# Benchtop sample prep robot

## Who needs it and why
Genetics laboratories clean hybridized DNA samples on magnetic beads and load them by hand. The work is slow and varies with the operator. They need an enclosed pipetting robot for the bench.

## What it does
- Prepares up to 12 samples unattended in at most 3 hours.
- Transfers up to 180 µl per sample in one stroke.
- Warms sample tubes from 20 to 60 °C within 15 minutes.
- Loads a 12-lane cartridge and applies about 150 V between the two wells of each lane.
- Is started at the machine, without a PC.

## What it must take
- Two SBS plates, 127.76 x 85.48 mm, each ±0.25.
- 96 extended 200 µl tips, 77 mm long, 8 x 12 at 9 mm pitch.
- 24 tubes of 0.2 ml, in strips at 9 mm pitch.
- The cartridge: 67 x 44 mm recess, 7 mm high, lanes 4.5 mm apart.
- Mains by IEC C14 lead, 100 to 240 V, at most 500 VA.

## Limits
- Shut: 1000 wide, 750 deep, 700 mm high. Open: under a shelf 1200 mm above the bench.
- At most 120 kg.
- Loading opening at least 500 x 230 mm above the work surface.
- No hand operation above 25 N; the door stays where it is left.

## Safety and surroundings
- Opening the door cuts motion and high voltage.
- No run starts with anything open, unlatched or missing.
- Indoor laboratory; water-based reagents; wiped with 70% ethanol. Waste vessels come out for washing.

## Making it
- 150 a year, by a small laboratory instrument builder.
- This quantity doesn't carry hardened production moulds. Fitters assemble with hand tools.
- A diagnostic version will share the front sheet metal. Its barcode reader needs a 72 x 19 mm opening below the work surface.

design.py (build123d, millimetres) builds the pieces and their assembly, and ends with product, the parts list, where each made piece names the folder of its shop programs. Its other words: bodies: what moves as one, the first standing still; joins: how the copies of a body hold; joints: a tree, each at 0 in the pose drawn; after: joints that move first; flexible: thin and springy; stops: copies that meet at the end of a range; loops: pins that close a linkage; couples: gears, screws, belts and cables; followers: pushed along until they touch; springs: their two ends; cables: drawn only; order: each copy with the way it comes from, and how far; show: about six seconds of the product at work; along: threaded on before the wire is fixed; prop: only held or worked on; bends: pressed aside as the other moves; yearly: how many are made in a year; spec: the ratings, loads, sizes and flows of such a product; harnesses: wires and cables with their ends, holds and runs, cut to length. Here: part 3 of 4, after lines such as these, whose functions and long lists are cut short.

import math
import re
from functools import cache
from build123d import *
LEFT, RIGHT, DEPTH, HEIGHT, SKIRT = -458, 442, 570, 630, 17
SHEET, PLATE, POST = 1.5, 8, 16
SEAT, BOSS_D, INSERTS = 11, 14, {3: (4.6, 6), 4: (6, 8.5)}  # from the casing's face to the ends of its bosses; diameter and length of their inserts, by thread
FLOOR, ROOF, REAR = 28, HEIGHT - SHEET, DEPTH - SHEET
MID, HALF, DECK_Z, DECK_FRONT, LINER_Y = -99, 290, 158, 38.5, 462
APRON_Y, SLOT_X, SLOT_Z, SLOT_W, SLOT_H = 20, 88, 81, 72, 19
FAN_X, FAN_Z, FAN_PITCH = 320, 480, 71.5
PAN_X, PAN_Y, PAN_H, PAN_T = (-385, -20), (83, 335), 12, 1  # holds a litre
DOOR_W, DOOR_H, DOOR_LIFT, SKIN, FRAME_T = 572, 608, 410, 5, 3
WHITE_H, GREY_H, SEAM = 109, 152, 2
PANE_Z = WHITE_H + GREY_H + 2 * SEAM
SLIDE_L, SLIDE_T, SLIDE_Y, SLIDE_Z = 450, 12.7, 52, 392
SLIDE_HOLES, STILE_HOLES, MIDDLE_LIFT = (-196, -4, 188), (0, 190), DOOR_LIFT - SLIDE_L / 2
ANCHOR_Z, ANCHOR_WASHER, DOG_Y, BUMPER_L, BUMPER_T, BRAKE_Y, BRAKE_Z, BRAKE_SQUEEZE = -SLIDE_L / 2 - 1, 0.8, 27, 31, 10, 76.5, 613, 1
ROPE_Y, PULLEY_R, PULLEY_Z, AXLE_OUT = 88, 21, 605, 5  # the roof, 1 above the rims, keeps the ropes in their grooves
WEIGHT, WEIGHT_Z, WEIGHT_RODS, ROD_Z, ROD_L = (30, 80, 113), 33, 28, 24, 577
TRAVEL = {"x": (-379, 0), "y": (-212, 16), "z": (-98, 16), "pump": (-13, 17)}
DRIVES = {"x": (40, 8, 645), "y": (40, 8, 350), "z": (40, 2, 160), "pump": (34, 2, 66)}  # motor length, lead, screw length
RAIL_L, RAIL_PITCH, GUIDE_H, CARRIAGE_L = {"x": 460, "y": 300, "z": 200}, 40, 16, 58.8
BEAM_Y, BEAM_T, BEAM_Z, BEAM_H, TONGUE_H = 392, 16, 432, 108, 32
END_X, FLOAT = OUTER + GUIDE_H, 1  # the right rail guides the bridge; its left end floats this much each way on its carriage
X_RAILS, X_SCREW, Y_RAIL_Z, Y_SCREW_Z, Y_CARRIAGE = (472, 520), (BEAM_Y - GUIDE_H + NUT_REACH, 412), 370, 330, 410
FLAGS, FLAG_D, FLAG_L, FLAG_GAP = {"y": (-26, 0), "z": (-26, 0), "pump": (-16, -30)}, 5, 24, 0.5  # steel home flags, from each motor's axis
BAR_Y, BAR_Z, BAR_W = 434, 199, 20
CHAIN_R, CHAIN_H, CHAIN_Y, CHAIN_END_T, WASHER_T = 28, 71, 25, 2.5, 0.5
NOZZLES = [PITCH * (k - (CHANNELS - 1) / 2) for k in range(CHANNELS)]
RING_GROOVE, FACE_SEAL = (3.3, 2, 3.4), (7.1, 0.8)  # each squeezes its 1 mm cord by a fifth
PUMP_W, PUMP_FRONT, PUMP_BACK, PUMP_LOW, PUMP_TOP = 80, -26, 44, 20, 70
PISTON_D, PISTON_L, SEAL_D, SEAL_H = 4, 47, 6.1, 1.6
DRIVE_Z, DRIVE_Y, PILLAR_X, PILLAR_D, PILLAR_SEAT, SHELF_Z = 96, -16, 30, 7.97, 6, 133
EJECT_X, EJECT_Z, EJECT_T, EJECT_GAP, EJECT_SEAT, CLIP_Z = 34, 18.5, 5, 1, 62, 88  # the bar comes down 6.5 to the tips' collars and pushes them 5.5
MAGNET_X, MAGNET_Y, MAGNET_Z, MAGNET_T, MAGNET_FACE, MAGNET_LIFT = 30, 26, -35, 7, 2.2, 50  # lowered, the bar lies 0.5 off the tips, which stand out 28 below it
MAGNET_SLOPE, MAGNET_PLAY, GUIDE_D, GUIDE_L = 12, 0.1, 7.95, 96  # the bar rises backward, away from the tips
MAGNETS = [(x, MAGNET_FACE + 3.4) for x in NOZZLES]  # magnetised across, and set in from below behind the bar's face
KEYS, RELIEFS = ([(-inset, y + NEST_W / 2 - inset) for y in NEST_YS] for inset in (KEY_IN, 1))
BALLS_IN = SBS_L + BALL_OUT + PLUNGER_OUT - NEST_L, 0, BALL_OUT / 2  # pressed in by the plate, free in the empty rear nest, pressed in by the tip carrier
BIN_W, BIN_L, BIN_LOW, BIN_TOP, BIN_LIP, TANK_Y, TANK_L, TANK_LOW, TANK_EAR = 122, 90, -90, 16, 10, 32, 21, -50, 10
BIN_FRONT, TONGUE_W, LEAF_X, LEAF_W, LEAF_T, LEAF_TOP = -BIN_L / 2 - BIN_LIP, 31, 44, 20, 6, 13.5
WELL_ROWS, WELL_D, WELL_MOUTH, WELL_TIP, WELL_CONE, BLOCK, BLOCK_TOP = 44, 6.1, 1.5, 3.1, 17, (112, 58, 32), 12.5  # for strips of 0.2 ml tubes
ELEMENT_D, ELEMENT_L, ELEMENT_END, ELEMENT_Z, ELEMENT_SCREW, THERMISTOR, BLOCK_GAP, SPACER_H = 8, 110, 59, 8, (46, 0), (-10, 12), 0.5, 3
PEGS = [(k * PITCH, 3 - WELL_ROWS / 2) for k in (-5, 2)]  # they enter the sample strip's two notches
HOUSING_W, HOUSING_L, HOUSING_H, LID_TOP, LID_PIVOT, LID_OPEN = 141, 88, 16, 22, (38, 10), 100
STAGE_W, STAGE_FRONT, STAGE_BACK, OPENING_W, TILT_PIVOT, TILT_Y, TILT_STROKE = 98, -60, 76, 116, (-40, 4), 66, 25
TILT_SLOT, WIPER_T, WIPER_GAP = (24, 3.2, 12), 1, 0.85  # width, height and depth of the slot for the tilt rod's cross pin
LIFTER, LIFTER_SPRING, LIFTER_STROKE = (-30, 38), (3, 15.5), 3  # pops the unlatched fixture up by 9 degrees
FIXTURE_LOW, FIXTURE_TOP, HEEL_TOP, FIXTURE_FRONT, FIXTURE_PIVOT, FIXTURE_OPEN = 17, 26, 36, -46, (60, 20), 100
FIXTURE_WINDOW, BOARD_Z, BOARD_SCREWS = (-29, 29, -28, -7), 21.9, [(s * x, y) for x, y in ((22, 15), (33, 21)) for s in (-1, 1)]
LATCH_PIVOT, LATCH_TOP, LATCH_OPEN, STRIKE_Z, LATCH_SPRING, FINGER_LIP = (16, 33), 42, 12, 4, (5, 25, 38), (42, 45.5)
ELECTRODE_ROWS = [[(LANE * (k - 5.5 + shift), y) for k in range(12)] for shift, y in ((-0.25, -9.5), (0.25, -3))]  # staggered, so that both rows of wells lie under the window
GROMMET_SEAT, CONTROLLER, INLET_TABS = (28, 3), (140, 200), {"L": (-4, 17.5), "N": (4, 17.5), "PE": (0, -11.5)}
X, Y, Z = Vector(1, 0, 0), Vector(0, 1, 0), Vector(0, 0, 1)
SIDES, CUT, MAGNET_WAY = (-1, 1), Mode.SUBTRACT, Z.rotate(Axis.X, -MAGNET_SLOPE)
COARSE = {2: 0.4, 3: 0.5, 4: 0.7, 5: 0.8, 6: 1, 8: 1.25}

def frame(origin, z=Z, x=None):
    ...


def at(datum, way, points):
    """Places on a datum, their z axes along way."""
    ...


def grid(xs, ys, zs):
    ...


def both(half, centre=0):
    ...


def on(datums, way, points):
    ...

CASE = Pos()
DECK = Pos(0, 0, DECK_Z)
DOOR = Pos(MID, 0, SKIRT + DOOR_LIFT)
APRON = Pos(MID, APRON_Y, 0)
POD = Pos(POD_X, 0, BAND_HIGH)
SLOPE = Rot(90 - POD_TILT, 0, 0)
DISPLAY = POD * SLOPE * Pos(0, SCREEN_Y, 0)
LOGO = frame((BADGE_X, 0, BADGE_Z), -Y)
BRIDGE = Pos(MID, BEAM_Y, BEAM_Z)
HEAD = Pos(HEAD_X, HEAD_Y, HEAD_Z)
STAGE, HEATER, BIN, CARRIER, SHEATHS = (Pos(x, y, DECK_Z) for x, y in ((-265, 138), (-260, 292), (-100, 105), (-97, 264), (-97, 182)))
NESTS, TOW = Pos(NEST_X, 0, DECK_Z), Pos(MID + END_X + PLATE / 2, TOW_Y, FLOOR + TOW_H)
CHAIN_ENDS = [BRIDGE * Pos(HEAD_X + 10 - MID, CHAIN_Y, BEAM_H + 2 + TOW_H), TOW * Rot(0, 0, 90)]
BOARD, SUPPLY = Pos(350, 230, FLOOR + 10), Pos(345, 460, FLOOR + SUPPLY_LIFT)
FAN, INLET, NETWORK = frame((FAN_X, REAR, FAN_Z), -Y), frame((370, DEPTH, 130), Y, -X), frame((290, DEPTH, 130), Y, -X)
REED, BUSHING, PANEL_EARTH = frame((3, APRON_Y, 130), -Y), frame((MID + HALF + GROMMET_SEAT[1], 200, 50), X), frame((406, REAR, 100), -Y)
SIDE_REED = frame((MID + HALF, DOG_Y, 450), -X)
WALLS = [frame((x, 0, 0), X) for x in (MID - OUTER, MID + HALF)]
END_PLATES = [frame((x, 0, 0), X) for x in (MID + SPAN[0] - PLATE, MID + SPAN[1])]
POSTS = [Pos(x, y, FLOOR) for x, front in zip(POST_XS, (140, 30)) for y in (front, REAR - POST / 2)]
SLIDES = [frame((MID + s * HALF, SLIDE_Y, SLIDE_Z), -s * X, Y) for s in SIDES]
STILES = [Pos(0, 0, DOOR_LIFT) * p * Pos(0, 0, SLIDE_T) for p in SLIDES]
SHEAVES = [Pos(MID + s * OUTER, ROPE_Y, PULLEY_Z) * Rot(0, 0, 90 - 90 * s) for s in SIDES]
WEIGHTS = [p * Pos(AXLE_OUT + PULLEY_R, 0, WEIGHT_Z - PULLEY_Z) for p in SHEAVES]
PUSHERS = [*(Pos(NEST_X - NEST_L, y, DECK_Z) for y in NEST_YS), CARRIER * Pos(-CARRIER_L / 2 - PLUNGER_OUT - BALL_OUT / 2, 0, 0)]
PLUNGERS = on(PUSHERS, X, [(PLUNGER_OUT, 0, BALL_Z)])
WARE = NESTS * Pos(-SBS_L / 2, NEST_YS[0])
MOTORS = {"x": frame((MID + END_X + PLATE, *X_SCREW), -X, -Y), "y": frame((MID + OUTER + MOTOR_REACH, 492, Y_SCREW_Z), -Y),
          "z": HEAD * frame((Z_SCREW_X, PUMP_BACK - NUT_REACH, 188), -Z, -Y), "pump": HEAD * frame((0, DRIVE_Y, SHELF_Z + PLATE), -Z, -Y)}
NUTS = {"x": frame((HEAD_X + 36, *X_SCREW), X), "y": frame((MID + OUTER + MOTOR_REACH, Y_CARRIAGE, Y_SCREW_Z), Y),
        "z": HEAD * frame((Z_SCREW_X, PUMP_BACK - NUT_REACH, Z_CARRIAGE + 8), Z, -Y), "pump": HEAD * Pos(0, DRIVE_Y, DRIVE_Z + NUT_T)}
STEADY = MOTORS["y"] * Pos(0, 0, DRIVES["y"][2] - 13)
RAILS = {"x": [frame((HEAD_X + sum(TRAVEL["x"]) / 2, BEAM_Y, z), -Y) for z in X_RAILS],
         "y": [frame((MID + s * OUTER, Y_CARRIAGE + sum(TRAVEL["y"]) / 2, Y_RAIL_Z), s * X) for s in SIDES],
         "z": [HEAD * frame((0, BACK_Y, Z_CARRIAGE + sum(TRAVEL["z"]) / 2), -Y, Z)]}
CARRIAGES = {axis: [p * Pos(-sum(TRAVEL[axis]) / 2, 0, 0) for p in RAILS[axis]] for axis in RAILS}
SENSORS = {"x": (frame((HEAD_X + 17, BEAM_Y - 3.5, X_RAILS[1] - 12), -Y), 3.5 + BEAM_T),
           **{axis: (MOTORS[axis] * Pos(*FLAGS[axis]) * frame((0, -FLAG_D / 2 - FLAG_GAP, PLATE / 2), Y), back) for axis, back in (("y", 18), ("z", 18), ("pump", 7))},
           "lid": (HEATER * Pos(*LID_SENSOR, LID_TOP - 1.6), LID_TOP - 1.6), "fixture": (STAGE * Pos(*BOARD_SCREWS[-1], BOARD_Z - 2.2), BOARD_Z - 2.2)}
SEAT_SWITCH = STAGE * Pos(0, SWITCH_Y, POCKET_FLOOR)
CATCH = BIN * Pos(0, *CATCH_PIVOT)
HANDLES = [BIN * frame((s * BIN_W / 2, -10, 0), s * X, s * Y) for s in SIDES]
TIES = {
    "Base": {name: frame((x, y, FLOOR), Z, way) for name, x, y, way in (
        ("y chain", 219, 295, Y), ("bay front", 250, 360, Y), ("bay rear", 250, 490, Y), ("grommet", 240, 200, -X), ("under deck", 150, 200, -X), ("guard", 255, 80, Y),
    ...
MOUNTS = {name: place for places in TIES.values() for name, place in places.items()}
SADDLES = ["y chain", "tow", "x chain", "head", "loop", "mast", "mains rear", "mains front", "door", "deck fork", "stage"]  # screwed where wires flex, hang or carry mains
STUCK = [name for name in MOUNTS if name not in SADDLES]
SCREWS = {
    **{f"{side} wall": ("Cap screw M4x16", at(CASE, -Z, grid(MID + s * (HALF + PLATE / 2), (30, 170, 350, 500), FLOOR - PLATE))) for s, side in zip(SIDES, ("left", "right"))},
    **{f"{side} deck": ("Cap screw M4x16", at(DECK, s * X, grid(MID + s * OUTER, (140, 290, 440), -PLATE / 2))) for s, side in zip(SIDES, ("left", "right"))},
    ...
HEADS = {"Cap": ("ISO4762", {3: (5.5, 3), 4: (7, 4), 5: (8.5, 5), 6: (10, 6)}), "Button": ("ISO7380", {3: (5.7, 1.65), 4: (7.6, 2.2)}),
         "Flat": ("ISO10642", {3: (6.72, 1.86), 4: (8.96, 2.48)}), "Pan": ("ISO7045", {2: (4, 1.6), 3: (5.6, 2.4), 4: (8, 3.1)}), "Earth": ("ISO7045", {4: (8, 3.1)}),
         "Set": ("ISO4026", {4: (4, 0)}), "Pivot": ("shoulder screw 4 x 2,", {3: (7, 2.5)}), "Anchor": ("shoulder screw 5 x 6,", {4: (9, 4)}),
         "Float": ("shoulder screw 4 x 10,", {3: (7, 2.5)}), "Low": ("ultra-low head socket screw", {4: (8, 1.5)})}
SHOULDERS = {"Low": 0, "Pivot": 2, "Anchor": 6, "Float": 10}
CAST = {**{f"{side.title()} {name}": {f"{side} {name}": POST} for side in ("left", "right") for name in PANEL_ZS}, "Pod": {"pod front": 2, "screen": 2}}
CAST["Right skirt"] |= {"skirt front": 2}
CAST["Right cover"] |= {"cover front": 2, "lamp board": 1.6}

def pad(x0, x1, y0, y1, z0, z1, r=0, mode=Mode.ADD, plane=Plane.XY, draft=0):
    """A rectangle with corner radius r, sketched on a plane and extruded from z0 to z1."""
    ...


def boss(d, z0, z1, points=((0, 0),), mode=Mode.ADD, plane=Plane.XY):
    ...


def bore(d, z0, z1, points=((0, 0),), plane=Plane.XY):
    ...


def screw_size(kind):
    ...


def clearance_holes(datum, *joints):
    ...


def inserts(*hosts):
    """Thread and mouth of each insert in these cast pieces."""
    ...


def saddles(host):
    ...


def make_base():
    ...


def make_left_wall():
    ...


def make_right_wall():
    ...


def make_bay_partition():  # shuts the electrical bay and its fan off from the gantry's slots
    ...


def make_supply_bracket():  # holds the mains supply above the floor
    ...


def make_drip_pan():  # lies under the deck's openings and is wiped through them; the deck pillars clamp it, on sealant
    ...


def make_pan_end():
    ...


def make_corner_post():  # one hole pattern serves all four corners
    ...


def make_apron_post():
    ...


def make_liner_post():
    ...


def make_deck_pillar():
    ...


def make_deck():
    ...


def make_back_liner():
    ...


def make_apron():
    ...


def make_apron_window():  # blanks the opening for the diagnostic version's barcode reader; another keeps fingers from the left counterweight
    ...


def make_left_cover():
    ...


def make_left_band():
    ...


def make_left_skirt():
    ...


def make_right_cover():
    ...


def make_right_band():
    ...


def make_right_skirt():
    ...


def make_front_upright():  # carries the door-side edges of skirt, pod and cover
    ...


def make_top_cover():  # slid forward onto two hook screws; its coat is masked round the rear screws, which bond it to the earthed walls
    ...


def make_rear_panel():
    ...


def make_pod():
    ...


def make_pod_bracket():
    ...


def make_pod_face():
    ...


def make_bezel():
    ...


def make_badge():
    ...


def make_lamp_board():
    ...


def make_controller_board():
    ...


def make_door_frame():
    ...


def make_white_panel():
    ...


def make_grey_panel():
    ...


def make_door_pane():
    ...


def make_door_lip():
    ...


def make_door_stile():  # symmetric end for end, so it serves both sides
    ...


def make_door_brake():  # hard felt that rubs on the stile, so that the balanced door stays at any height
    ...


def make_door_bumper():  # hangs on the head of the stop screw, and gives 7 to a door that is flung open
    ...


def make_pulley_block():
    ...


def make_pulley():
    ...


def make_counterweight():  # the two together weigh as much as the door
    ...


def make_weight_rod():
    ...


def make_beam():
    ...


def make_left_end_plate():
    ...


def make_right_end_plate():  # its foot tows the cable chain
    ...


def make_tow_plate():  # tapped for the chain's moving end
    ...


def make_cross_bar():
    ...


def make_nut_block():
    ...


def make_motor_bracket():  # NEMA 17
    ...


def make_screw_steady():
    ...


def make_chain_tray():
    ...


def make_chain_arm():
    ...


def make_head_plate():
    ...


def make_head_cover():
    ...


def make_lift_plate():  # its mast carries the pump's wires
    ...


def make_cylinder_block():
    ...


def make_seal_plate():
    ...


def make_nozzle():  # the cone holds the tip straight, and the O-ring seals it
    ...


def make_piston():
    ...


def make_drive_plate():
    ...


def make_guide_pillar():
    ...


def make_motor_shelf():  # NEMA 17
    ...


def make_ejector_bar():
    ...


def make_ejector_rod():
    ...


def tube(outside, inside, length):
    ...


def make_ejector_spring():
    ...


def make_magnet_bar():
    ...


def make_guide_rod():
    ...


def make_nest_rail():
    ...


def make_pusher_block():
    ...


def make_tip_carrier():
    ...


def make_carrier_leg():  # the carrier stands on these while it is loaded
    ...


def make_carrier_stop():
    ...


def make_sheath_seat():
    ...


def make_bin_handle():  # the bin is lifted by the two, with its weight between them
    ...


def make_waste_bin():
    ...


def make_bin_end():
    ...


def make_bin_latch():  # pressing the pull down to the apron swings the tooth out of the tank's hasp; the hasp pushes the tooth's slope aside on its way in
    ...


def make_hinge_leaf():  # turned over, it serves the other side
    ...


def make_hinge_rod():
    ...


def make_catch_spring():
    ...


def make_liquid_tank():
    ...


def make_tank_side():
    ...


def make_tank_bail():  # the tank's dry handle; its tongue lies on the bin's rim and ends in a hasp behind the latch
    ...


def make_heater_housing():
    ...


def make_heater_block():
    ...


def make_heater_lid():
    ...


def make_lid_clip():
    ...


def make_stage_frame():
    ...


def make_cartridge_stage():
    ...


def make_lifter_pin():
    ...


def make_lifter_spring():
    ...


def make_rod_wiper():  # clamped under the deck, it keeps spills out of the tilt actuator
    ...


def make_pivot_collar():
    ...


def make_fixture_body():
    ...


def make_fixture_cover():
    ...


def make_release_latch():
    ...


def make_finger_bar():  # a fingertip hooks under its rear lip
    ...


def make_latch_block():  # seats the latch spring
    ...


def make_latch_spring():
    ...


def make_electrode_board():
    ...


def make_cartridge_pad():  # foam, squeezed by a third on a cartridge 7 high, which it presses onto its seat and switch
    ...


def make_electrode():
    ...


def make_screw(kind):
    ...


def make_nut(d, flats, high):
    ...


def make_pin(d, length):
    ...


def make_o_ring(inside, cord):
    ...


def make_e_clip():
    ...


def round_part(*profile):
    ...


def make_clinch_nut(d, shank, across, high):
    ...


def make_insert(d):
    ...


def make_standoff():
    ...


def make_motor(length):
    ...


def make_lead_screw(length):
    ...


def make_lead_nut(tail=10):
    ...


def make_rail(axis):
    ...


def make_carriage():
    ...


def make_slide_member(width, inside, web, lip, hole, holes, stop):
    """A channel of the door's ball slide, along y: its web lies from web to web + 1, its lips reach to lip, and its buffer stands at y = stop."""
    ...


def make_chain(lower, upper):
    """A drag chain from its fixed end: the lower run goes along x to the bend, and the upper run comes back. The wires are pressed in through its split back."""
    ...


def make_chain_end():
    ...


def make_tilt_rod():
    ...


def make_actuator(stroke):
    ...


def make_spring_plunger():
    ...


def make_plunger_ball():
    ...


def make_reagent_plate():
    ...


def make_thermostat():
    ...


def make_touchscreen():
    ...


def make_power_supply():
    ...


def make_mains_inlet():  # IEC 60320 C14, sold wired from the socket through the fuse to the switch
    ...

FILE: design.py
def make_network_socket():
    with BuildPart() as part:
        pad(-20, 20, -12, 12, 0, 3, 3)
        pad(-9, 9, -10, 10, -32, 0, 1)
        for z in (-32, -11):
            pad(-6, 6, -4, 4, z, z + 14, mode=CUT)
        clearance_holes(NETWORK, "network")
    return part.part


def make_fan_frame():
    with BuildPart() as part:
        pad(-40, 40, -40, 40, 0, 25, 4)
        bore(76.4, 0, 25)
        boss(35, 0, 3)
        boss(8, 3, 18)
        pad(-39, 39, -2, 2, 0, 3)
        pad(-2, 2, -39, 39, 0, 3)
        bore(4.3, 0, 25, [(x, y) for x in both(FAN_PITCH / 2) for y in both(FAN_PITCH / 2)])
    return part.part


def make_fan_rotor():
    with BuildPart() as part:
        boss(35, 4, 24)
        with PolarLocations(26, 7), Locations((0, 0, 14)):
            Box(20, 22, 1.2, rotation=(45, 0, 0))
        bore(8.2, 4, 18.2)
    return part.part


def make_grommet():
    panel = GROMMET_SEAT[1]
    with BuildPart() as part:
        boss(25, 0, 2)
        boss(25, -panel - 2, -panel)
        fillet(part.edges().filter_by(GeomType.CIRCLE), 0.8)
        boss(20, -panel, 0)
        bore(15, -panel - 2, 2)
        fillet(part.edges(Select.LAST).filter_by(GeomType.CIRCLE), 0.4)
    return part.part


def make_tie_mount():
    with BuildPart() as part:
        pad(-6.5, 6.5, -6.5, 6.5, 0, 1, 1)
        pad(-4, 4, -3, 3, 1, 4)
        pad(-2, 2, -3, 3, 1, 2.8, mode=CUT)
    return part.part


def make_tie_saddle():
    with BuildPart() as part:
        pad(-5, 5, -7, 7, 0, 5, 1)
        pad(-5, 5, -3.5, 3.5, 2, 5, mode=CUT)
        pad(-2, 2, -7, 7, 2, 3.8, mode=CUT)
        clearance_holes(MOUNTS["mast"], "mast saddle")
    return part.part


# Where the repeated pieces stand
SLIDE_RUNS = [frame(p.position, Plane(p).z_dir, Z.cross(Plane(p).z_dir)) for p in SLIDES]
PLACES = {
    "Foot": at(CASE, Z, grid((-360, 410), (75, 535), FLOOR - PLATE)),
    "Corner post": POSTS,
    "Apron post": at(APRON, Z, grid(both(HALF - 10), SHEET, FLOOR)),
    "Liner post": at(DECK, Z, grid(both(HALF - POST / 2, MID), LINER_Y + SHEET, 0)),
    "Deck pillar": [Pos(p.position + (PLATE + PAN_T) * Z) for p in SCREWS["pillar foot"][1]],
    "Board standoff": [p * Pos(0, 0, -11.6) for p in SCREWS["controller"][1]],
    **{f"Insert M{size}": [place for d, place in inserts(*CAST) if d == size] for size in INSERTS},
    "Fan nut": on([FAN], Z, grid(both(FAN_PITCH / 2), both(FAN_PITCH / 2), 25)),
    "Socket nut": on(SCREWS["inlet"][1] + SCREWS["network"][1], -Z, [(0, 0, -3 - SHEET)]),
    "Partition nut": on(SCREWS["partition rear"][1], -Z, [(0, 0, -2 * SHEET)]),
    "Pan end": at(CASE, X, grid((PAN_X[0] - PAN_T, PAN_X[1]), 0, FLOOR)),
    "Latch nut": on(SCREWS["finger bar"][1], -Z, [(0, 0, -2)]),
    "Earth lock washer": [*on(SCREWS["earth"][1], Z, [(0, 0, -0.5)]), PANEL_EARTH],
    "Slide outer": SLIDE_RUNS,
    "Slide middle": [Pos(0, 0, MIDDLE_LIFT) * p for p in SLIDE_RUNS],
    "Slide inner": [Pos(0, 0, DOOR_LIFT) * p for p in SLIDE_RUNS],
    "Door stile": STILES,
    "Stile nut": [*on(SCREWS["stile"][1], -Z, [(0, 0, -3)]), *on(SCREWS["door rope"][1] + SCREWS["door dog"][1], -Z, [(0, 0, -2 - ANCHOR_WASHER)])],
    "Anchor washer": on(SCREWS["door rope"][1] + SCREWS["door dog"][1], Z, [(0, 0, -ANCHOR_WASHER)]),
    "Door bumper": [Pos(p.position - run.position) * run for p, run in zip(SCREWS["door stop"][1], SLIDE_RUNS)],
    "Door sensor": [REED, SIDE_REED],
    "Door sensor nut": [REED * Pos(0, 0, -SHEET - 4), SIDE_REED * Pos(0, 0, -PLATE - 4)],
    "Door magnet": [Pos(0, 0, DOOR_LIFT) * p * Pos(0, 0, gap) for p, gap in ((REED, APRON_Y - SKIN - FRAME_T - 5), (SIDE_REED, SLIDE_T + 2))],
    "Door brake": [Pos(0, BRAKE_Y - SLIDE_Y, BRAKE_Z - SLIDE_Z) * p for p in SLIDES],
    "Pulley block": SHEAVES,
    "Pulley": on(SHEAVES, Y, [(AXLE_OUT, 0, 0)]),
    "Pulley axle": on(SHEAVES, Y, [(AXLE_OUT, -20, 0)]),
    "Counterweight": WEIGHTS,
    **dict.fromkeys(("Rope stud", "Rope nut"), on(WEIGHTS, Z, [(0, 0, WEIGHT[2])])),
    "Weight rod": on(WEIGHTS, Z, grid(0, both(WEIGHT_RODS / 2), ROD_Z - WEIGHT_Z)),
    **{f"{axis.title()} rail": RAILS[axis] for axis in RAILS},
    **{f"{axis.title()} carriage": CARRIAGES[axis] for axis in RAILS},
    **{f"{axis.title()} washer": on(CARRIAGES[axis][axis == "y":], Z, grid(both(12.5), both(12.5), GUIDE_H + PLATE)) for axis in RAILS},  # they keep the screws off the floor of the carriages' holes
    "Tray nut": on(SCREWS["x chain"][1], -Z, [(0, 0, -4.5)]) + at(MOUNTS["x chain"], -Z, [(0, 0, -2)]),
    "Arm nut": on(SCREWS["x chain end"][1], -Z, [(0, 0, -CHAIN_END_T - 2)]),
    "Chain end": CHAIN_ENDS,
    "Nut block": [NUTS[axis] for axis in RAILS],

    "Motor bracket": [MOTORS["y"], MOTORS["z"]],
    "Screw bush": [END_PLATES[0] * Pos(*X_SCREW), STEADY],
    "Bush": at(HEAD, Z, grid(both(PILLAR_X), DRIVE_Y, DRIVE_Z - 4)),
    "Home flag": [MOTORS[axis] * Pos(*spot, TRAVEL[axis][1] - 1) for axis, spot in FLAGS.items()],
    "Sensor": [p * Pos(0, 0, -25) for p, _ in SENSORS.values()],
    "Sensor nut": [*(p * Pos(0, 0, -back - 2.7) for p, back in SENSORS.values()), SEAT_SWITCH * Pos(0, 0, -7.7)],
    "Nozzle": at(HEAD, Z, grid(NOZZLES, 0, 0)),
    "Tip O-ring": at(HEAD, Z, grid(NOZZLES, 0, sum(RING_GROOVE[1:]) / 2)),
    "Nozzle seal": at(HEAD, Z, grid(NOZZLES, 0, PUMP_LOW + FACE_SEAL[1] / 2)),
    "Piston seal": at(HEAD, Z, grid(NOZZLES, 0, PUMP_TOP - SEAL_H / 2)),
    "Piston": at(HEAD, Z, grid(NOZZLES, 0, DRIVE_Z)),
    "Guide pillar": at(HEAD, Z, grid(both(PILLAR_X), DRIVE_Y, PUMP_TOP)),
    "Ejector rod": at(HEAD, Z, grid(both(EJECT_X), 0, EJECT_Z)),
    "Ejector spring": at(HEAD, Z, grid(both(EJECT_X), 0, EJECT_SEAT)),
    "Ejector clip": at(HEAD, Z, grid(both(EJECT_X), 0, CLIP_Z)),
    "Guide rod": at(HEAD, MAGNET_WAY, grid(both(MAGNET_X), 9, MAGNET_Z - MAGNET_T + 1)),
    "Bead magnet": at(HEAD, Z, [(*p, MAGNET_Z - MAGNET_T) for p in MAGNETS]),
    "Key pin": at(NESTS, Z, [(*p, -6) for p in KEYS]),
    "Pusher block": PUSHERS,
    "Spring plunger": PLUNGERS[:2],
    "Plunger ball": [p * Pos(0, 0, -pressed) for p, pressed in zip(PLUNGERS, BALLS_IN)],
    "Carrier leg": [p * Pos(0, 0, -PLATE) for p in SCREWS["leg"][1]],
    "Bin handle": HANDLES,
    "Hinge leaf": [CATCH * Rot(0, 0, 180), CATCH],
    "Leaf nut": on(SCREWS["hinge leaf"][1], -Z, [(0, 0, -LEAF_T - 1)]),
    "Bin end": [BIN, BIN * Rot(0, 0, 180)],
    "Tank side": at(BIN, -Y, grid(0, (TANK_Y - TANK_L / 2, TANK_Y + TANK_L / 2 + 1), 0)),
    "Block spacer": [p * Pos(0, 0, BLOCK_TOP + BLOCK_GAP - SPACER_H - HOUSING_H) for p in SCREWS["block"][1]],
    "Strip peg": at(HEATER, Z, [(*p, BLOCK_TOP - 5) for p in PEGS]),
    "Tilt pin": [STAGE * frame((s * 45, *TILT_PIVOT), s * X) for s in SIDES],
    "Hinge pin": [STAGE * frame((s * (STAGE_W / 2 - 20), *FIXTURE_PIVOT), s * X) for s in SIDES],
    "Strike pin": [STAGE * frame((s * (STAGE_W / 2 - 7), LATCH_PIVOT[0], STRIKE_Z), s * X) for s in SIDES],
    "Cartridge pad": at(STAGE, Z, grid(both(25), 5, BOARD_Z)),
    "Electrode": at(STAGE, Z, [(*p, BOARD_Z - 0.8) for row in ELECTRODE_ROWS for p in row]),
}
UNDER_BLOCK = HEATER * Pos(0, 0, BLOCK_TOP - BLOCK[2])


def placed(name, piece):
    return [place * piece for place in PLACES[name]]


def screws(kind):
    return [place * make_screw(kind) for other, places in SCREWS.values() if other == kind for place in places]


if __name__ == "__main__":
    assembly = Compound(children=[
        CASE * make_base(),  # Base-1
        *placed("Foot", round_part((0, -20), (33.6, -20), (40, 0), (8, 0), (8, 23), (0, 23))),  # Foot
        WALLS[0] * make_left_wall(),  # Left wall-1
        WALLS[1] * make_right_wall(),  # Right wall-1
        WALLS[0] * Pos(112, 194, -2) * make_apron_window(),  # Wall blind-1
        CASE * make_bay_partition(),  # Bay partition-1
        *placed("Partition nut", make_clinch_nut(4, 5.4, 7.9, 2)),  # Partition nut
        CASE * make_drip_pan(),  # Drip pan-1
        *placed("Pan end", make_pan_end()),  # Pan end
        *placed("Corner post", make_corner_post()),  # Corner post
        *placed("Apron post", make_apron_post()),  # Apron post
        *placed("Liner post", make_liner_post()),  # Liner post
        *placed("Deck pillar", make_deck_pillar()),  # Deck pillar
        DECK * make_deck(),  # Deck-1
        Pos(MID, LINER_Y, 0) * make_back_liner(),  # Back liner-1
        APRON * make_apron(),  # Apron-1
        frame((SLOT_X, APRON_Y + SHEET, SLOT_Z), Y) * make_apron_window(),  # Apron window-1
        CASE * make_left_cover(),  # Left cover-1
        CASE * make_left_band(),  # Left band-1
        CASE * make_left_skirt(),  # Left skirt-1
        CASE * make_right_cover(),  # Right cover-1
        CASE * make_right_band(),  # Right band-1
        CASE * make_right_skirt(),  # Right skirt-1
        CASE * make_top_cover(),  # Top cover-1
        CASE * make_rear_panel(),  # Rear panel-1
        CASE * make_front_upright(),  # Front upright-1
        POD * make_pod(),  # Pod-1
        CASE * make_pod_bracket(),  # Pod bracket-1
        POD * SLOPE * make_pod_face(),  # Pod face-1
        DISPLAY * make_bezel(),  # Bezel-1
        DISPLAY * make_touchscreen(),  # Touchscreen-1
        LOGO * make_badge(),  # Badge-1
        LOGO * Pos(0, 0, -7.6) * make_lamp_board(),  # Lamp board-1
        *placed("Insert M3", make_insert(3)),  # Insert M3
        *placed("Insert M4", make_insert(4)),  # Insert M4
        DOOR * make_door_frame(),  # Door frame-1
        DOOR * frame((0, 0, 0), -Y) * make_white_panel(),  # White panel-1
        DOOR * frame((0, 0, WHITE_H + SEAM), -Y) * make_grey_panel(),  # Grey panel-1
        DOOR * frame((0, 0, PANE_Z), -Y) * make_door_pane(),  # Door pane-1
        DOOR * make_door_lip(),  # Door lip-1
        *placed("Door magnet", make_pin(10, 5)),  # Door magnet
        *placed("Door stile", make_door_stile()),  # Door stile
        *placed("Stile nut", make_clinch_nut(4, 5.4, 7.9, 2)),  # Stile nut
        *placed("Anchor washer", tube(9, 4.3, ANCHOR_WASHER)),  # Anchor washer
        *placed("Door bumper", make_door_bumper()),  # Door bumper
        *placed("Slide outer", make_slide_member(35, 33, 0, 9.5, 4.5, SLIDE_HOLES, -SLIDE_L / 2 - 8)),  # Slide outer
        *placed("Slide middle", make_slide_member(32.8, 21.2, 3.5, 11, 9, (*(z - MIDDLE_LIFT for z in SLIDE_HOLES[1:]), SLIDE_L / 2), 8)),  # Slide middle
        *placed("Slide inner", make_slide_member(21, 19, SLIDE_T - 1, 6, 4.5, STILE_HOLES, -SLIDE_L / 2)),  # Slide inner
        *placed("Door brake", make_door_brake()),  # Door brake
        *placed("Pulley block", make_pulley_block()),  # Pulley block
        *placed("Pulley", make_pulley()),  # Pulley
        *placed("Pulley axle", make_pin(5, 40)),  # Pulley axle
        *placed("Counterweight", make_counterweight()),  # Counterweight
        *placed("Rope stud", round_part((0, -10), (4, -10), (4, 7), (3.2, 8), (3.2, 24), (0, 24))),  # Rope stud
        *placed("Rope nut", make_nut(4, 7, 3.2)),  # Rope nut
        *placed("Weight rod", make_weight_rod()),  # Weight rod
        BRIDGE * make_beam(),  # Beam-1
        END_PLATES[0] * make_left_end_plate(),  # Left end plate-1
        END_PLATES[1] * make_right_end_plate(),  # Right end plate-1
        Pos(MID, BAR_Y, BAR_Z) * make_cross_bar(),  # Cross bar-1
        *placed("X rail", make_rail("x")),  # X rail
        *placed("Y rail", make_rail("y")),  # Y rail
        *placed("Z rail", make_rail("z")),  # Z rail
        *placed("X carriage", make_carriage()),  # X carriage
        *placed("Y carriage", make_carriage()),  # Y carriage
        *placed("Z carriage", make_carriage()),  # Z carriage
        *placed("X washer", tube(7, 3.2, WASHER_T)),  # X washer
        *placed("Y washer", tube(7, 3.2, WASHER_T)),  # Y washer
        *placed("Z washer", tube(7, 3.2, WASHER_T)),  # Z washer
        MOTORS["x"] * make_motor(DRIVES["x"][0]),  # X motor-1
        MOTORS["x"] * make_lead_screw(DRIVES["x"][2]),  # X lead screw-1
        NUTS["x"] * make_lead_nut(),  # X lead nut-1
        MOTORS["y"] * make_motor(DRIVES["y"][0]),  # Y motor-1
        MOTORS["y"] * make_lead_screw(DRIVES["y"][2]),  # Y lead screw-1
        NUTS["y"] * make_lead_nut(),  # Y lead nut-1
        MOTORS["z"] * make_motor(DRIVES["z"][0]),  # Z motor-1
        MOTORS["z"] * make_lead_screw(DRIVES["z"][2]),  # Z lead screw-1
        NUTS["z"] * make_lead_nut(),  # Z lead nut-1
        MOTORS["pump"] * make_motor(DRIVES["pump"][0]),  # Pump motor-1
        MOTORS["pump"] * make_lead_screw(DRIVES["pump"][2]),  # Pump lead screw-1
        NUTS["pump"] * make_lead_nut(20),  # Pump lead nut-1
        *placed("Nut block", make_nut_block()),  # Nut block
        *placed("Motor bracket", make_motor_bracket()),  # Motor bracket
        STEADY * make_screw_steady(),  # Screw steady-1
        *placed("Screw bush", tube(8, 5, 12)),  # Screw bush
        *placed("Bush", tube(12, 8, 20)),  # Bush
        *placed("Home flag", make_pin(FLAG_D, FLAG_L)),  # Home flag
        BRIDGE * make_chain_tray(),  # Chain tray-1
        *placed("Tray nut", make_clinch_nut(3, 4.2, 6.3, 1.5)),  # Tray nut
        TOW * make_tow_plate(),  # Tow plate-1
        HEAD * make_chain_arm(),  # Chain arm-1
        *placed("Arm nut", make_clinch_nut(3, 4.2, 6.3, 1.5)),  # Arm nut
        *placed("Chain end", make_chain_end()),  # Chain end
        BRIDGE * frame((-1, CHAIN_Y, BEAM_H + 2), Z, -X) * make_chain(20, 210),  # X chain-1
        frame((MID + END_X + PLATE / 2, 330, FLOOR), Z, Y) * make_chain(121, 21),  # Y chain-1
        HEAD * make_head_plate(),  # Head plate-1
        HEAD * make_head_cover(),  # Head cover-1
        HEAD * make_lift_plate(),  # Lift plate-1
        HEAD * make_cylinder_block(),  # Cylinder block-1
        HEAD * make_seal_plate(),  # Seal plate-1
        HEAD * make_drive_plate(),  # Drive plate-1
        HEAD * make_motor_shelf(),  # Motor shelf-1
        *placed("Guide pillar", make_guide_pillar()),  # Guide pillar
        *placed("Piston", make_piston()),  # Piston
        *placed("Nozzle", make_nozzle()),  # Nozzle
        *placed("Piston seal", make_o_ring(3.8, 1.3)),  # Piston seal
        *placed("Nozzle seal", make_o_ring(5, 1)),  # Nozzle seal
        *placed("Tip O-ring", make_o_ring(3.1, 1)),  # Tip O-ring
        HEAD * make_ejector_bar(),  # Ejector bar-1
        *placed("Ejector rod", make_ejector_rod()),  # Ejector rod
        *placed("Ejector spring", make_ejector_spring()),  # Ejector spring
        *placed("Ejector clip", make_e_clip()),  # Ejector clip
        HEAD * make_magnet_bar(),  # Magnet bar-1
        *placed("Guide rod", make_guide_rod()),  # Guide rod
        *placed("Bead magnet", make_pin(5, 5)),  # Bead magnet
        HEAD * frame((0, MAGNET_Y, PUMP_TOP), -Z) * make_actuator(MAGNET_LIFT),  # Magnet actuator-1
        HEAD * Pos(0, MAGNET_Y, MAGNET_Z + MAGNET_PLAY) * round_part((0, 8), (3, 8), (3, 0), (8, 0), (8, 130), (0, 130)),  # Magnet actuator rod-1
        NESTS * make_nest_rail(),  # Nest rail-1
        *placed("Key pin", make_pin(3, 20)),  # Key pin
        *placed("Pusher block", make_pusher_block()),  # Pusher block
        *placed("Spring plunger", make_spring_plunger()),  # Spring plunger
        PLUNGERS[2] * make_spring_plunger(),  # Carrier plunger-1
        *placed("Plunger ball", make_plunger_ball()),  # Plunger ball
        WARE * make_reagent_plate(),  # Reagent plate-1
        CARRIER * make_tip_carrier(),  # Tip carrier-1
        *placed("Carrier leg", make_carrier_leg()),  # Carrier leg
        CARRIER * make_carrier_stop(),  # Carrier stop-1
        SHEATHS * make_sheath_seat(),  # Sheath seat-1
        *placed("Bin handle", make_bin_handle()),  # Bin handle
        BIN * make_waste_bin(),  # Waste bin-1
        *placed("Bin end", make_bin_end()),  # Bin end
        BIN * make_bin_latch(),  # Bin latch-1
        *placed("Hinge leaf", make_hinge_leaf()),  # Hinge leaf
        *placed("Leaf nut", make_nut(2, 4, 1.6)),  # Leaf nut
        CATCH * Rot(0, 90, 0) * make_hinge_rod(),  # Hinge rod-1
        CATCH * make_catch_spring(),  # Catch spring-1
        BIN * Pos(0, TANK_Y, 0) * make_liquid_tank(),  # Liquid tank-1
        *placed("Tank side", make_tank_side()),  # Tank side
        BIN * make_tank_bail(),  # Tank bail-1
        HEATER * make_heater_housing(),  # Heater housing-1
        HEATER * make_heater_block(),  # Heater block-1
        *placed("Block spacer", tube(7, 3.2, SPACER_H)),  # Block spacer
        *placed("Strip peg", make_pin(2.5, 16)),  # Strip peg
        HEATER * make_heater_lid(),  # Heater lid-1
        HEATER * make_lid_clip(),  # Lid clip-1
        UNDER_BLOCK * frame((ELEMENT_END, 0, ELEMENT_Z), -X) * make_pin(ELEMENT_D, ELEMENT_L),  # Heating element-1
        UNDER_BLOCK * frame((0, -12, 0), -Z) * make_thermostat(),  # Thermal cut-out-1
        UNDER_BLOCK * frame((*THERMISTOR, 0), -Z) * round_part((0, -5), (4, -5), (4, 0), (7, 0), (7, 8), (0, 8)),  # Thermistor-1
        STAGE * make_stage_frame(),  # Stage frame-1
        STAGE * make_cartridge_stage(),  # Cartridge stage-1
        STAGE * frame((OPENING_W / 2, *TILT_PIVOT), X) * make_pivot_collar(),  # Pivot collar-1
        *placed("Tilt pin", make_pin(4, 40)),  # Tilt pin
        *placed("Hinge pin", make_pin(3, 24)),  # Hinge pin
        *placed("Strike pin", make_pin(3, 12)),  # Strike pin
        STAGE * Pos(0, TILT_Y, -PLATE - WIPER_GAP) * make_rod_wiper(),  # Rod wiper-1
        STAGE * Pos(0, TILT_Y, -PLATE - WIPER_GAP) * make_actuator(TILT_STROKE),  # Tilt actuator-1
        STAGE * Pos(0, TILT_Y, 0) * make_tilt_rod(),  # Tilt actuator rod-1
        STAGE * frame((-10, TILT_Y, TILT_PIVOT[1]), X) * make_pin(3, 20),  # Cross pin-1
        STAGE * Pos(*LIFTER) * make_lifter_pin(),  # Lifter pin-1
        STAGE * Pos(*LIFTER, LIFTER_SPRING[0]) * make_lifter_spring(),  # Lifter spring-1
        STAGE * Pos(*LIFTER, -LIFTER_STROKE - 0.6) * make_e_clip(),  # Lifter clip-1
        SEAT_SWITCH * round_part((0, -20), (5, -20), (5, 0), (2, 0), (1, 1), (0, 1)),  # Cartridge switch-1
        STAGE * make_fixture_body(),  # Fixture body-1
        STAGE * make_fixture_cover(),  # Fixture cover-1
        STAGE * Pos(0, 0, BOARD_Z) * make_electrode_board(),  # Electrode board-1
        *placed("Electrode", make_electrode()),  # Electrode
        *placed("Cartridge pad", make_cartridge_pad()),  # Cartridge pad
        STAGE * make_release_latch(),  # Release latch-1
        STAGE * make_finger_bar(),  # Finger bar-1
        *placed("Latch nut", make_nut(2, 4, 1.6)),  # Latch nut
        STAGE * make_latch_block(),  # Latch block-1
        STAGE * Pos(0, *LATCH_SPRING[:2]) * make_latch_spring(),  # Latch spring-1
        *placed("Sensor", make_pin(5, 25)),  # Sensor
        *placed("Sensor nut", make_nut(5, 8, 2.7)),  # Sensor nut
        *placed("Door sensor", round_part((0, -25), (8, -25), (8, 0), (9.5, 0), (8, 1), (0, 1))),  # Door sensor
        *placed("Door sensor nut", make_nut(8, 13, 4)),  # Door sensor nut
        BOARD * make_controller_board(),  # Controller board-1
        *placed("Board standoff", make_standoff()),  # Board standoff
        SUPPLY * make_power_supply(),  # Power supply-1
        SUPPLY * make_supply_bracket(),  # Supply bracket-1
        INLET * make_mains_inlet(),  # Mains inlet-1
        NETWORK * make_network_socket(),  # Network socket-1
        *placed("Socket nut", make_nut(3, 5.5, 2.4)),  # Socket nut
        *placed("Earth lock washer", tube(8, 4.3, 0.5)),  # Earth lock washer
        PANEL_EARTH * Pos(0, 0, 0.5) * make_nut(4, 7, 3.2),  # Earth nut-1
        FAN * make_fan_frame(),  # Fan-1
        FAN * make_fan_rotor(),  # Fan rotor-1
        *placed("Fan nut", make_nut(4, 7, 3.2) + tube(6.4, 4, 5)),  # Fan nut
        BUSHING * make_grommet(),  # Grommet-1
        *[MOUNTS[name] * make_tie_mount() for name in STUCK],  # Tie mount
        *[MOUNTS[name] * make_tie_saddle() for name in SADDLES],  # Tie saddle
        *screws("Anchor screw M4x5"),  # Anchor screw M4x5
        *screws("Button screw M3x6"),  # Button screw M3x6
        *screws("Button screw M3x8"),  # Button screw M3x8
        *screws("Button screw M4x10"),  # Button screw M4x10
        *screws("Button screw M4x12"),  # Button screw M4x12
        *screws("Button screw M4x16"),  # Button screw M4x16
        *screws("Button screw M4x35"),  # Button screw M4x35
        *screws("Button screw M4x8"),  # Button screw M4x8
        *screws("Cap screw M3x10"),  # Cap screw M3x10
        *screws("Cap screw M3x12"),  # Cap screw M3x12
        *screws("Cap screw M3x14"),  # Cap screw M3x14
        *screws("Cap screw M3x16"),  # Cap screw M3x16
        *screws("Cap screw M4x16"),  # Cap screw M4x16
        *screws("Cap screw M4x22"),  # Cap screw M4x22
        *screws("Cap screw M5x20"),  # Cap screw M5x20
        *screws("Cap screw M6x8"),  # Cap screw M6x8
        *screws("Earth screw M4x8"),  # Earth screw M4x8
        *screws("Flat screw M3x12"),  # Flat screw M3x12
        *screws("Flat screw M3x16"),  # Flat screw M3x16
        *screws("Flat screw M3x5"),  # Flat screw M3x5
        *screws("Flat screw M3x6"),  # Flat screw M3x6
        *screws("Flat screw M3x8"),  # Flat screw M3x8
        *screws("Flat screw M4x16"),  # Flat screw M4x16
        *screws("Float screw M3x3"),  # Float screw M3x3
        *screws("Low screw M4x5"),  # Low screw M4x5
        *screws("Low screw M4x8"),  # Low screw M4x8
        *screws("Pan screw M2x16"),  # Pan screw M2x16
        *screws("Pan screw M2x4"),  # Pan screw M2x4
        *screws("Pan screw M2x10"),  # Pan screw M2x10
        *screws("Pan screw M3x4"),  # Pan screw M3x4
        *screws("Pan screw M3x8"),  # Pan screw M3x8
        *screws("Pan screw M4x10"),  # Pan screw M4x10
        *screws("Pivot screw M3x6"),  # Pivot screw M3x6
        *screws("Set screw M4x4"),  # Set screw M4x4
    ])


def each(*names):
    """The copies of pieces, or the screws of joints."""
    found = []
    for name in names:
        if name in SCREWS:
            kind, places = SCREWS[name]
            first = sum(len(p) for k, p in list(SCREWS.values())[:list(SCREWS).index(name)] if k == kind)
            found += [f"{kind}-{first + k + 1}" for k in range(len(places))]
        else:
            found += [name] if re.search(r"-\d+$", name) else [f"{name}-{k + 1}" for k in range(len(PLACES.get(name, [name])))]
    return found


def on_side(name, side):
    return [copy for copy, place in zip(each(name), PLACES[name]) if side * (place.position.X - MID) > 0]


def xyz(vector):
    return [round(v, 3) + 0 for v in vector]


def point(datum, x=0, y=0, z=0):
    return xyz((datum * Pos(x, y, z)).position)


def axis_of(place):
    return xyz(Plane(place).z_dir)


def made(material, finish, *names, **more):
    return {name: {"folder": name.lower().replace(" ", "_"), "material": material, "finish": finish, **more} for name in names}


def bought(title, material, finish, grams, *threads):
    return {"bought": title, "material": material, "finish": finish, "grams": grams, **({"threads": list(threads)} if threads else {})}


def thread(male, d, z0, z1, x=0, y=0, pitch=None):
    return {"male": male, "d": d, "pitch": pitch or COARSE[d], "from": [x, y, z0], "to": [x, y, z1]}


def screw_entry(kind):
    head, d, length = screw_size(kind)
    title = f"{HEADS[head][0]} {kind.split()[-1]}"
    return bought(title, STAINLESS, "stainless steel", round(make_screw(kind).volume * 0.008, 1), thread(True, d, 0, -length)) if head in SHOULDERS else {"bought": title, "finish": "stainless steel"}


def drive_entries(axis):
    body, lead, length = DRIVES[axis]
    title = f"NEMA 17 stepper motor, {body} long, {1.7 if body == 40 else 1.3} A, with lead screw Tr8 x {lead}, cut to {length}" + ", its end turned to 5" * (length > 200)
    nut, tail = ("sprung anti-backlash", 20) if axis == "pump" else ("flanged", 10)
    return {f"{axis.title()} motor": bought(title, "laminated steel", "black paint", 7 * body, *[thread(False, 3, 0, -4.5, x, y) for x in both(15.5) for y in both(15.5)]),
            f"{axis.title()} lead screw": bought(title, STAINLESS, "rolled steel", length // 3, thread(True, 8, 3, length - 16 * (length > 200), pitch=2)),
            f"{axis.title()} lead nut": bought(f"{nut} lead screw nut Tr8 x {lead}, brass", "brass", "brass", 14, thread(False, 8, -tail, 5, pitch=2))}


def guide_entries(axis):
    title = f"profile rail and carriage miniature 15, long, {RAIL_L[axis]} long, 6.37 kN"
    return {f"{axis.title()} rail": bought(title, "bearing steel", "ground steel", round(1.06 * RAIL_L[axis])),
            f"{axis.title()} carriage": bought(title, "bearing steel", "ground steel", 92, *[thread(False, 3, GUIDE_H, GUIDE_H - 4, x, y) for x in both(12.5) for y in both(12.5)])}


def joint(name, kind, parent, body, place, way, travel=None, **more):
    return {"name": name, "type": kind, "on": parent, "moves": body, "at": place, "axis": xyz(way), **({"range": list(travel)} if travel else {}), **more}


def joined(how, host, *names):
    return [[copy, host, how] for copy in each(*names)]


def put(way, travel, *names, **more):
    return {"put": [copy for name in names for copy in ([name] if name[0] == "@" else each(name))], "from": xyz(way), "travel": travel, **more}


def group(name, first, *steps):
    return {"group": name, "steps": [{"put": each(first)}, *steps]}


def fasten(*joints):
    """A step for each side from which a joint's screws go in."""
    steps = []
    for name in joints:
        kind, places = SCREWS[name]
        ways = [tuple(axis_of(p)) for p in places]
        steps += [put(way, screw_size(kind)[2] + 1, *[copy for copy, w in zip(each(name), ways) if w == way]) for way in dict.fromkeys(ways)]
    return steps


def fasten_in_bay(*joints):
    """The panels' screws are lowered into the bay through its open top."""
    paths = {}
    for copy, place in zip(each(*joints), [p for name in joints for p in SCREWS[name][1]]):
        out = Plane(place).z_dir
        aside = Z.cross(out) * math.copysign(12, Z.cross(out).dot(BOARD.position - place.position))
        paths.setdefault((*xyz(26 * out), *xyz(aside)), []).append(copy)
    return [{"put": copies, "path": [list(path[:3]), list(path[3:]), [0, 0, HEIGHT]]} for path, copies in paths.items()]


def cast_in(host):
    """The inserts of a cast piece, each with the way its mouth faces."""
    mouths = [place.position for _, place in inserts(host)]
    return {copy: tuple(axis_of(p)) for d in INSERTS for copy, p in zip(each(f"Insert M{d}"), PLACES[f"Insert M{d}"]) if p.position in mouths}


def casting(host, *steps):
    ways = cast_in(host)
    return group(host.lower(), host, *[put(way, 10, *[copy for copy in ways if ways[copy] == way]) for way in dict.fromkeys(ways.values())], *steps)


def fit_guide(axis, k):
    """A rail with its carriage, which is run aside for the screws that it covers."""
    carriage, place, name = f"{axis.title()} carriage-{k}", CARRIAGES[axis][k - 1], f"{axis} rail {k}"
    covered = [copy for copy, p in zip(each(name), SCREWS[name][1]) if abs((place.inverse() * p).position.X) < CARRIAGE_L / 2 + 3]
    return [put(axis_of(place), 20, f"{axis.title()} rail-{k}", carriage), put(axis_of(place), 20, *[copy for copy in each(name) if copy not in covered]),
            put(axis_of(place), 20, *covered, aside={carriage: xyz(Plane(place).x_dir * -70)})]


def fit_carriage(axis, k):
    washers = each(f"{axis.title()} washer")
    return [put(axis_of(CARRIAGES[axis][k - 1]), 3, *(washers[:4] if k == 1 else washers[-4:])), *fasten(f"{axis} carriage {k}")]


def fit_drive(axis):
    return [put(axis_of(NUTS[axis]), DRIVES[axis][2] + 5, f"{axis.title()} motor", f"{axis.title()} lead screw"), *fasten(f"{axis} motor")]


def nut_group(axis, holder, *steps):
    return group(f"{axis} nut", holder, put(axis_of(NUTS[axis]), 15, f"{axis.title()} lead nut"), *fasten(f"{axis} nut"), *steps)


def fit_slide(k):
    way, (*lower, top) = -SIDES[k - 1] * X, each("slide")[3 * k - 3:3 * k]
    return [put(way, 20, f"Slide outer-{k}", f"Slide middle-{k}", f"Slide inner-{k}"), put(way, 25, each("door stop")[k - 1], *lower),
            put(way, 25, f"Door bumper-{k}", top, aside={f"Slide inner-{k}": [0, 0, 30]})]

def fit_sensor(name):
    k, way = list(SENSORS).index(name) + 1, Plane(SENSORS[name][0]).z_dir
    return [put(-way, 30, f"Sensor-{k}"), put(-way, 25, f"Sensor nut-{k}")]


def fit_ties(*hosts, travel=3):
    return [step for host in hosts for step in (*[put(axis_of(place), travel, mount(name)) for name, place in TIES[host].items()], *fasten(*saddles(host)))]


def rope(k):
    sheave, inner, outer = SHEAVES[k], AXLE_OUT - PULLEY_R, AXLE_OUT + PULLEY_R
    arc = [["frame", point(sheave, AXLE_OUT - PULLEY_R * math.cos(a), 0, PULLEY_R * math.sin(a)), xyz(Vector(SIDES[k] * math.sin(a), 0, math.cos(a)))] for a in (n * math.pi / 4 for n in range(5))]
    return {"d": 1.5, "finish": "stainless steel", "through": [["door", point(sheave, inner, 0, SCREWS["door rope"][1][k].position.Z + 2.5 - PULLEY_Z), [0, 0, 1]], *arc,
                                                               [f"weight {k + 1}", point(sheave, outer, 0, WEIGHT_Z + WEIGHT[2] + 24 - PULLEY_Z), [0, 0, -1]]]}


def act(name, moved, start, end, grip, place, by, *curve):
    return {"act": name, "joint": moved, "from": start, "to": end, "grip": grip, "at": place, "hold": "Base-1", "by": by, "curve": [list(p) for p in curve], "source": "worked"}


def mount(name):
    return f"Tie saddle-{SADDLES.index(name) + 1}" if name in SADDLES else f"Tie mount-{STUCK.index(name) + 1}"


def mounts(*hosts):
    return [copy for host in hosts for copy in (*map(mount, TIES[host]), *saddles(host))]


def wire_end(copy, by, datum, origin, out, row=None, **more):
    place = Plane(datum * frame(origin, out, row))
    return {"on": copy, "by": by, "at": xyz(place.origin), "out": xyz(place.z_dir), "row": xyz(place.x_dir), **more}


def plug_pair(name, trunk, by, body, place, way):
    """Where a sub-assembly's wires part from their trunk; way points to the sub-assembly, whose leads go into their housing last."""
    return {f"{name} socket": {"by": by, "body": body, "at": place, "out": xyz(-way), "mates": f"{name.title()}.{name} plug"},
            f"{name} plug": {"by": by, "body": body, "at": place, "out": xyz(way), "mates": f"{trunk}.{name} socket", "fitted_in_place": True}}


def coils(motor, pins=(1, 3, 4, 6)):
    return [(f"{motor.upper()}_{end}", pin, colour, 1) for end, pin, colour in zip(("A1", "A2", "B1", "B2"), pins, ("black", "green", "red", "blue"))]


def switched(net, first=1):
    return [("+24V_AUX", first, "brown", 0.02), (net.upper(), first + 1, "blue", 0.02)]


def signal_wires():
    """From each pin of the controller to its unit, in two lengths where a plug pair lies between them."""
    for socket, units in WIRED.items():
        for k, (unit, net, *core) in enumerate([(unit, *core) for unit, cores in units.items() for core in cores], 1):
            if core:
                pin, colour, amps = core
                pair = [f"{PARTED[unit][0]} {half}.{PARTED[unit][1] + pin}" for half in ("socket", "plug")] if unit in PARTED else []
                ends = [f"{socket}.{k}", *pair, f"{unit}.{pin}"]
                yield from ([net, a, b, f"AWG26 flex {colour}", amps] for a, b in zip(ends[::2], ends[1::2]))


def harness(name, after, runs, wires=(), **more):
    stations = [s for run in runs for s in (run["via"] if "via" in run else run) if isinstance(s, str)]
    return {"name": name, "after": after, "ends": {s: ENDS[s] for s in stations if s in ENDS}, "holds": {s: HOLDS[s] for s in stations if s in HOLDS}, "runs": runs,
            "wires": [*wires, *[wire for wire in signal_wires() if all(end.split(".")[0] in stations for end in wire[1:3])]], **more}


# What hangs on each socket of the controller, in the order of its pins: net, the unit's pin, colour and amps
WIRED = {
    "J1": {"supply": [("+24V",), ("GND",)]},
    "J2": {**{f"{axis} motor": coils(axis) for axis in ("x", "z", "pump")}, "magnet drive": coils("magnet", (1, 2, 3, 4)) + switched("magnet_home", 5), **{f"{axis} sensor": switched(f"{axis}_home") for axis in ("x", "z", "pump")}},
    "J3": {"y motor": coils("y"), "y sensor": switched("y_home")},
    "J4": {"heater": [("+24V_HEAT",), ("HEAT",)], "tilt drive": coils("tilt", (1, 2, 3, 4)) + switched("tilt_home", 5), "thermistor": [("THERMISTOR", 1, "yellow", 0.01), ("GND", 2, "black", 0.01)],
           **{f"{name} sensor": switched(name) for name in ("lid", "fixture", "door")}, "cartridge switch": switched("cartridge")},
    "J5": {"electrodes": [("HV", 1, "PTFE orange", 0.01), (None,), (None,), ("HV_RETURN", 4, "PTFE white", 0.01)]},
    "J6": {"screen": [("+24V_AUX", 1, "red", 0.5), ("GND", 2, "black", 0.5), ("TX", 3, "white", 0.01), ("RX", 4, "grey", 0.01), ("GND", 5, "black", 0.01)]},
    "J7": {"lamps": [("LAMPS", 1, "green", 0.01), ("+24V_AUX", 2, "red", 0.01)]},
    "J8": {"fan": [("+24V_AUX", 1, "red", 0.1), ("GND", 2, "black", 0.1)]},
    "J10": {"guard sensor": switched("guard")},
}
# The plug pair that a unit hangs on, and the pins that come before its own
PARTED = {"thermistor": ("heater", 2), "lid sensor": ("heater", 4), "fixture sensor": ("stage", 0), "cartridge switch": ("stage", 2), "door sensor": ("apron", 0), "pump sensor": ("pump", 0)}
PINS = {socket: [core[0] for cores in units.values() for core in cores] for socket, units in WIRED.items()}
HOLDS = {f"{name} tie": {"tie": mount(name), "at": point(place, 0, 0, 8.5 if name in SADDLES else 7), "along": xyz(Plane(place).x_dir)} for name, place in MOUNTS.items()}
HOLDS["arm tie"] = {"tie": "Chain arm-1", "at": point(CHAIN_ENDS[0], 40, 0, -4), "along": xyz(-X)}
HOLDS["fork"] = {"at": point(HEATER, 85, -5, -68), "along": xyz(Y)}
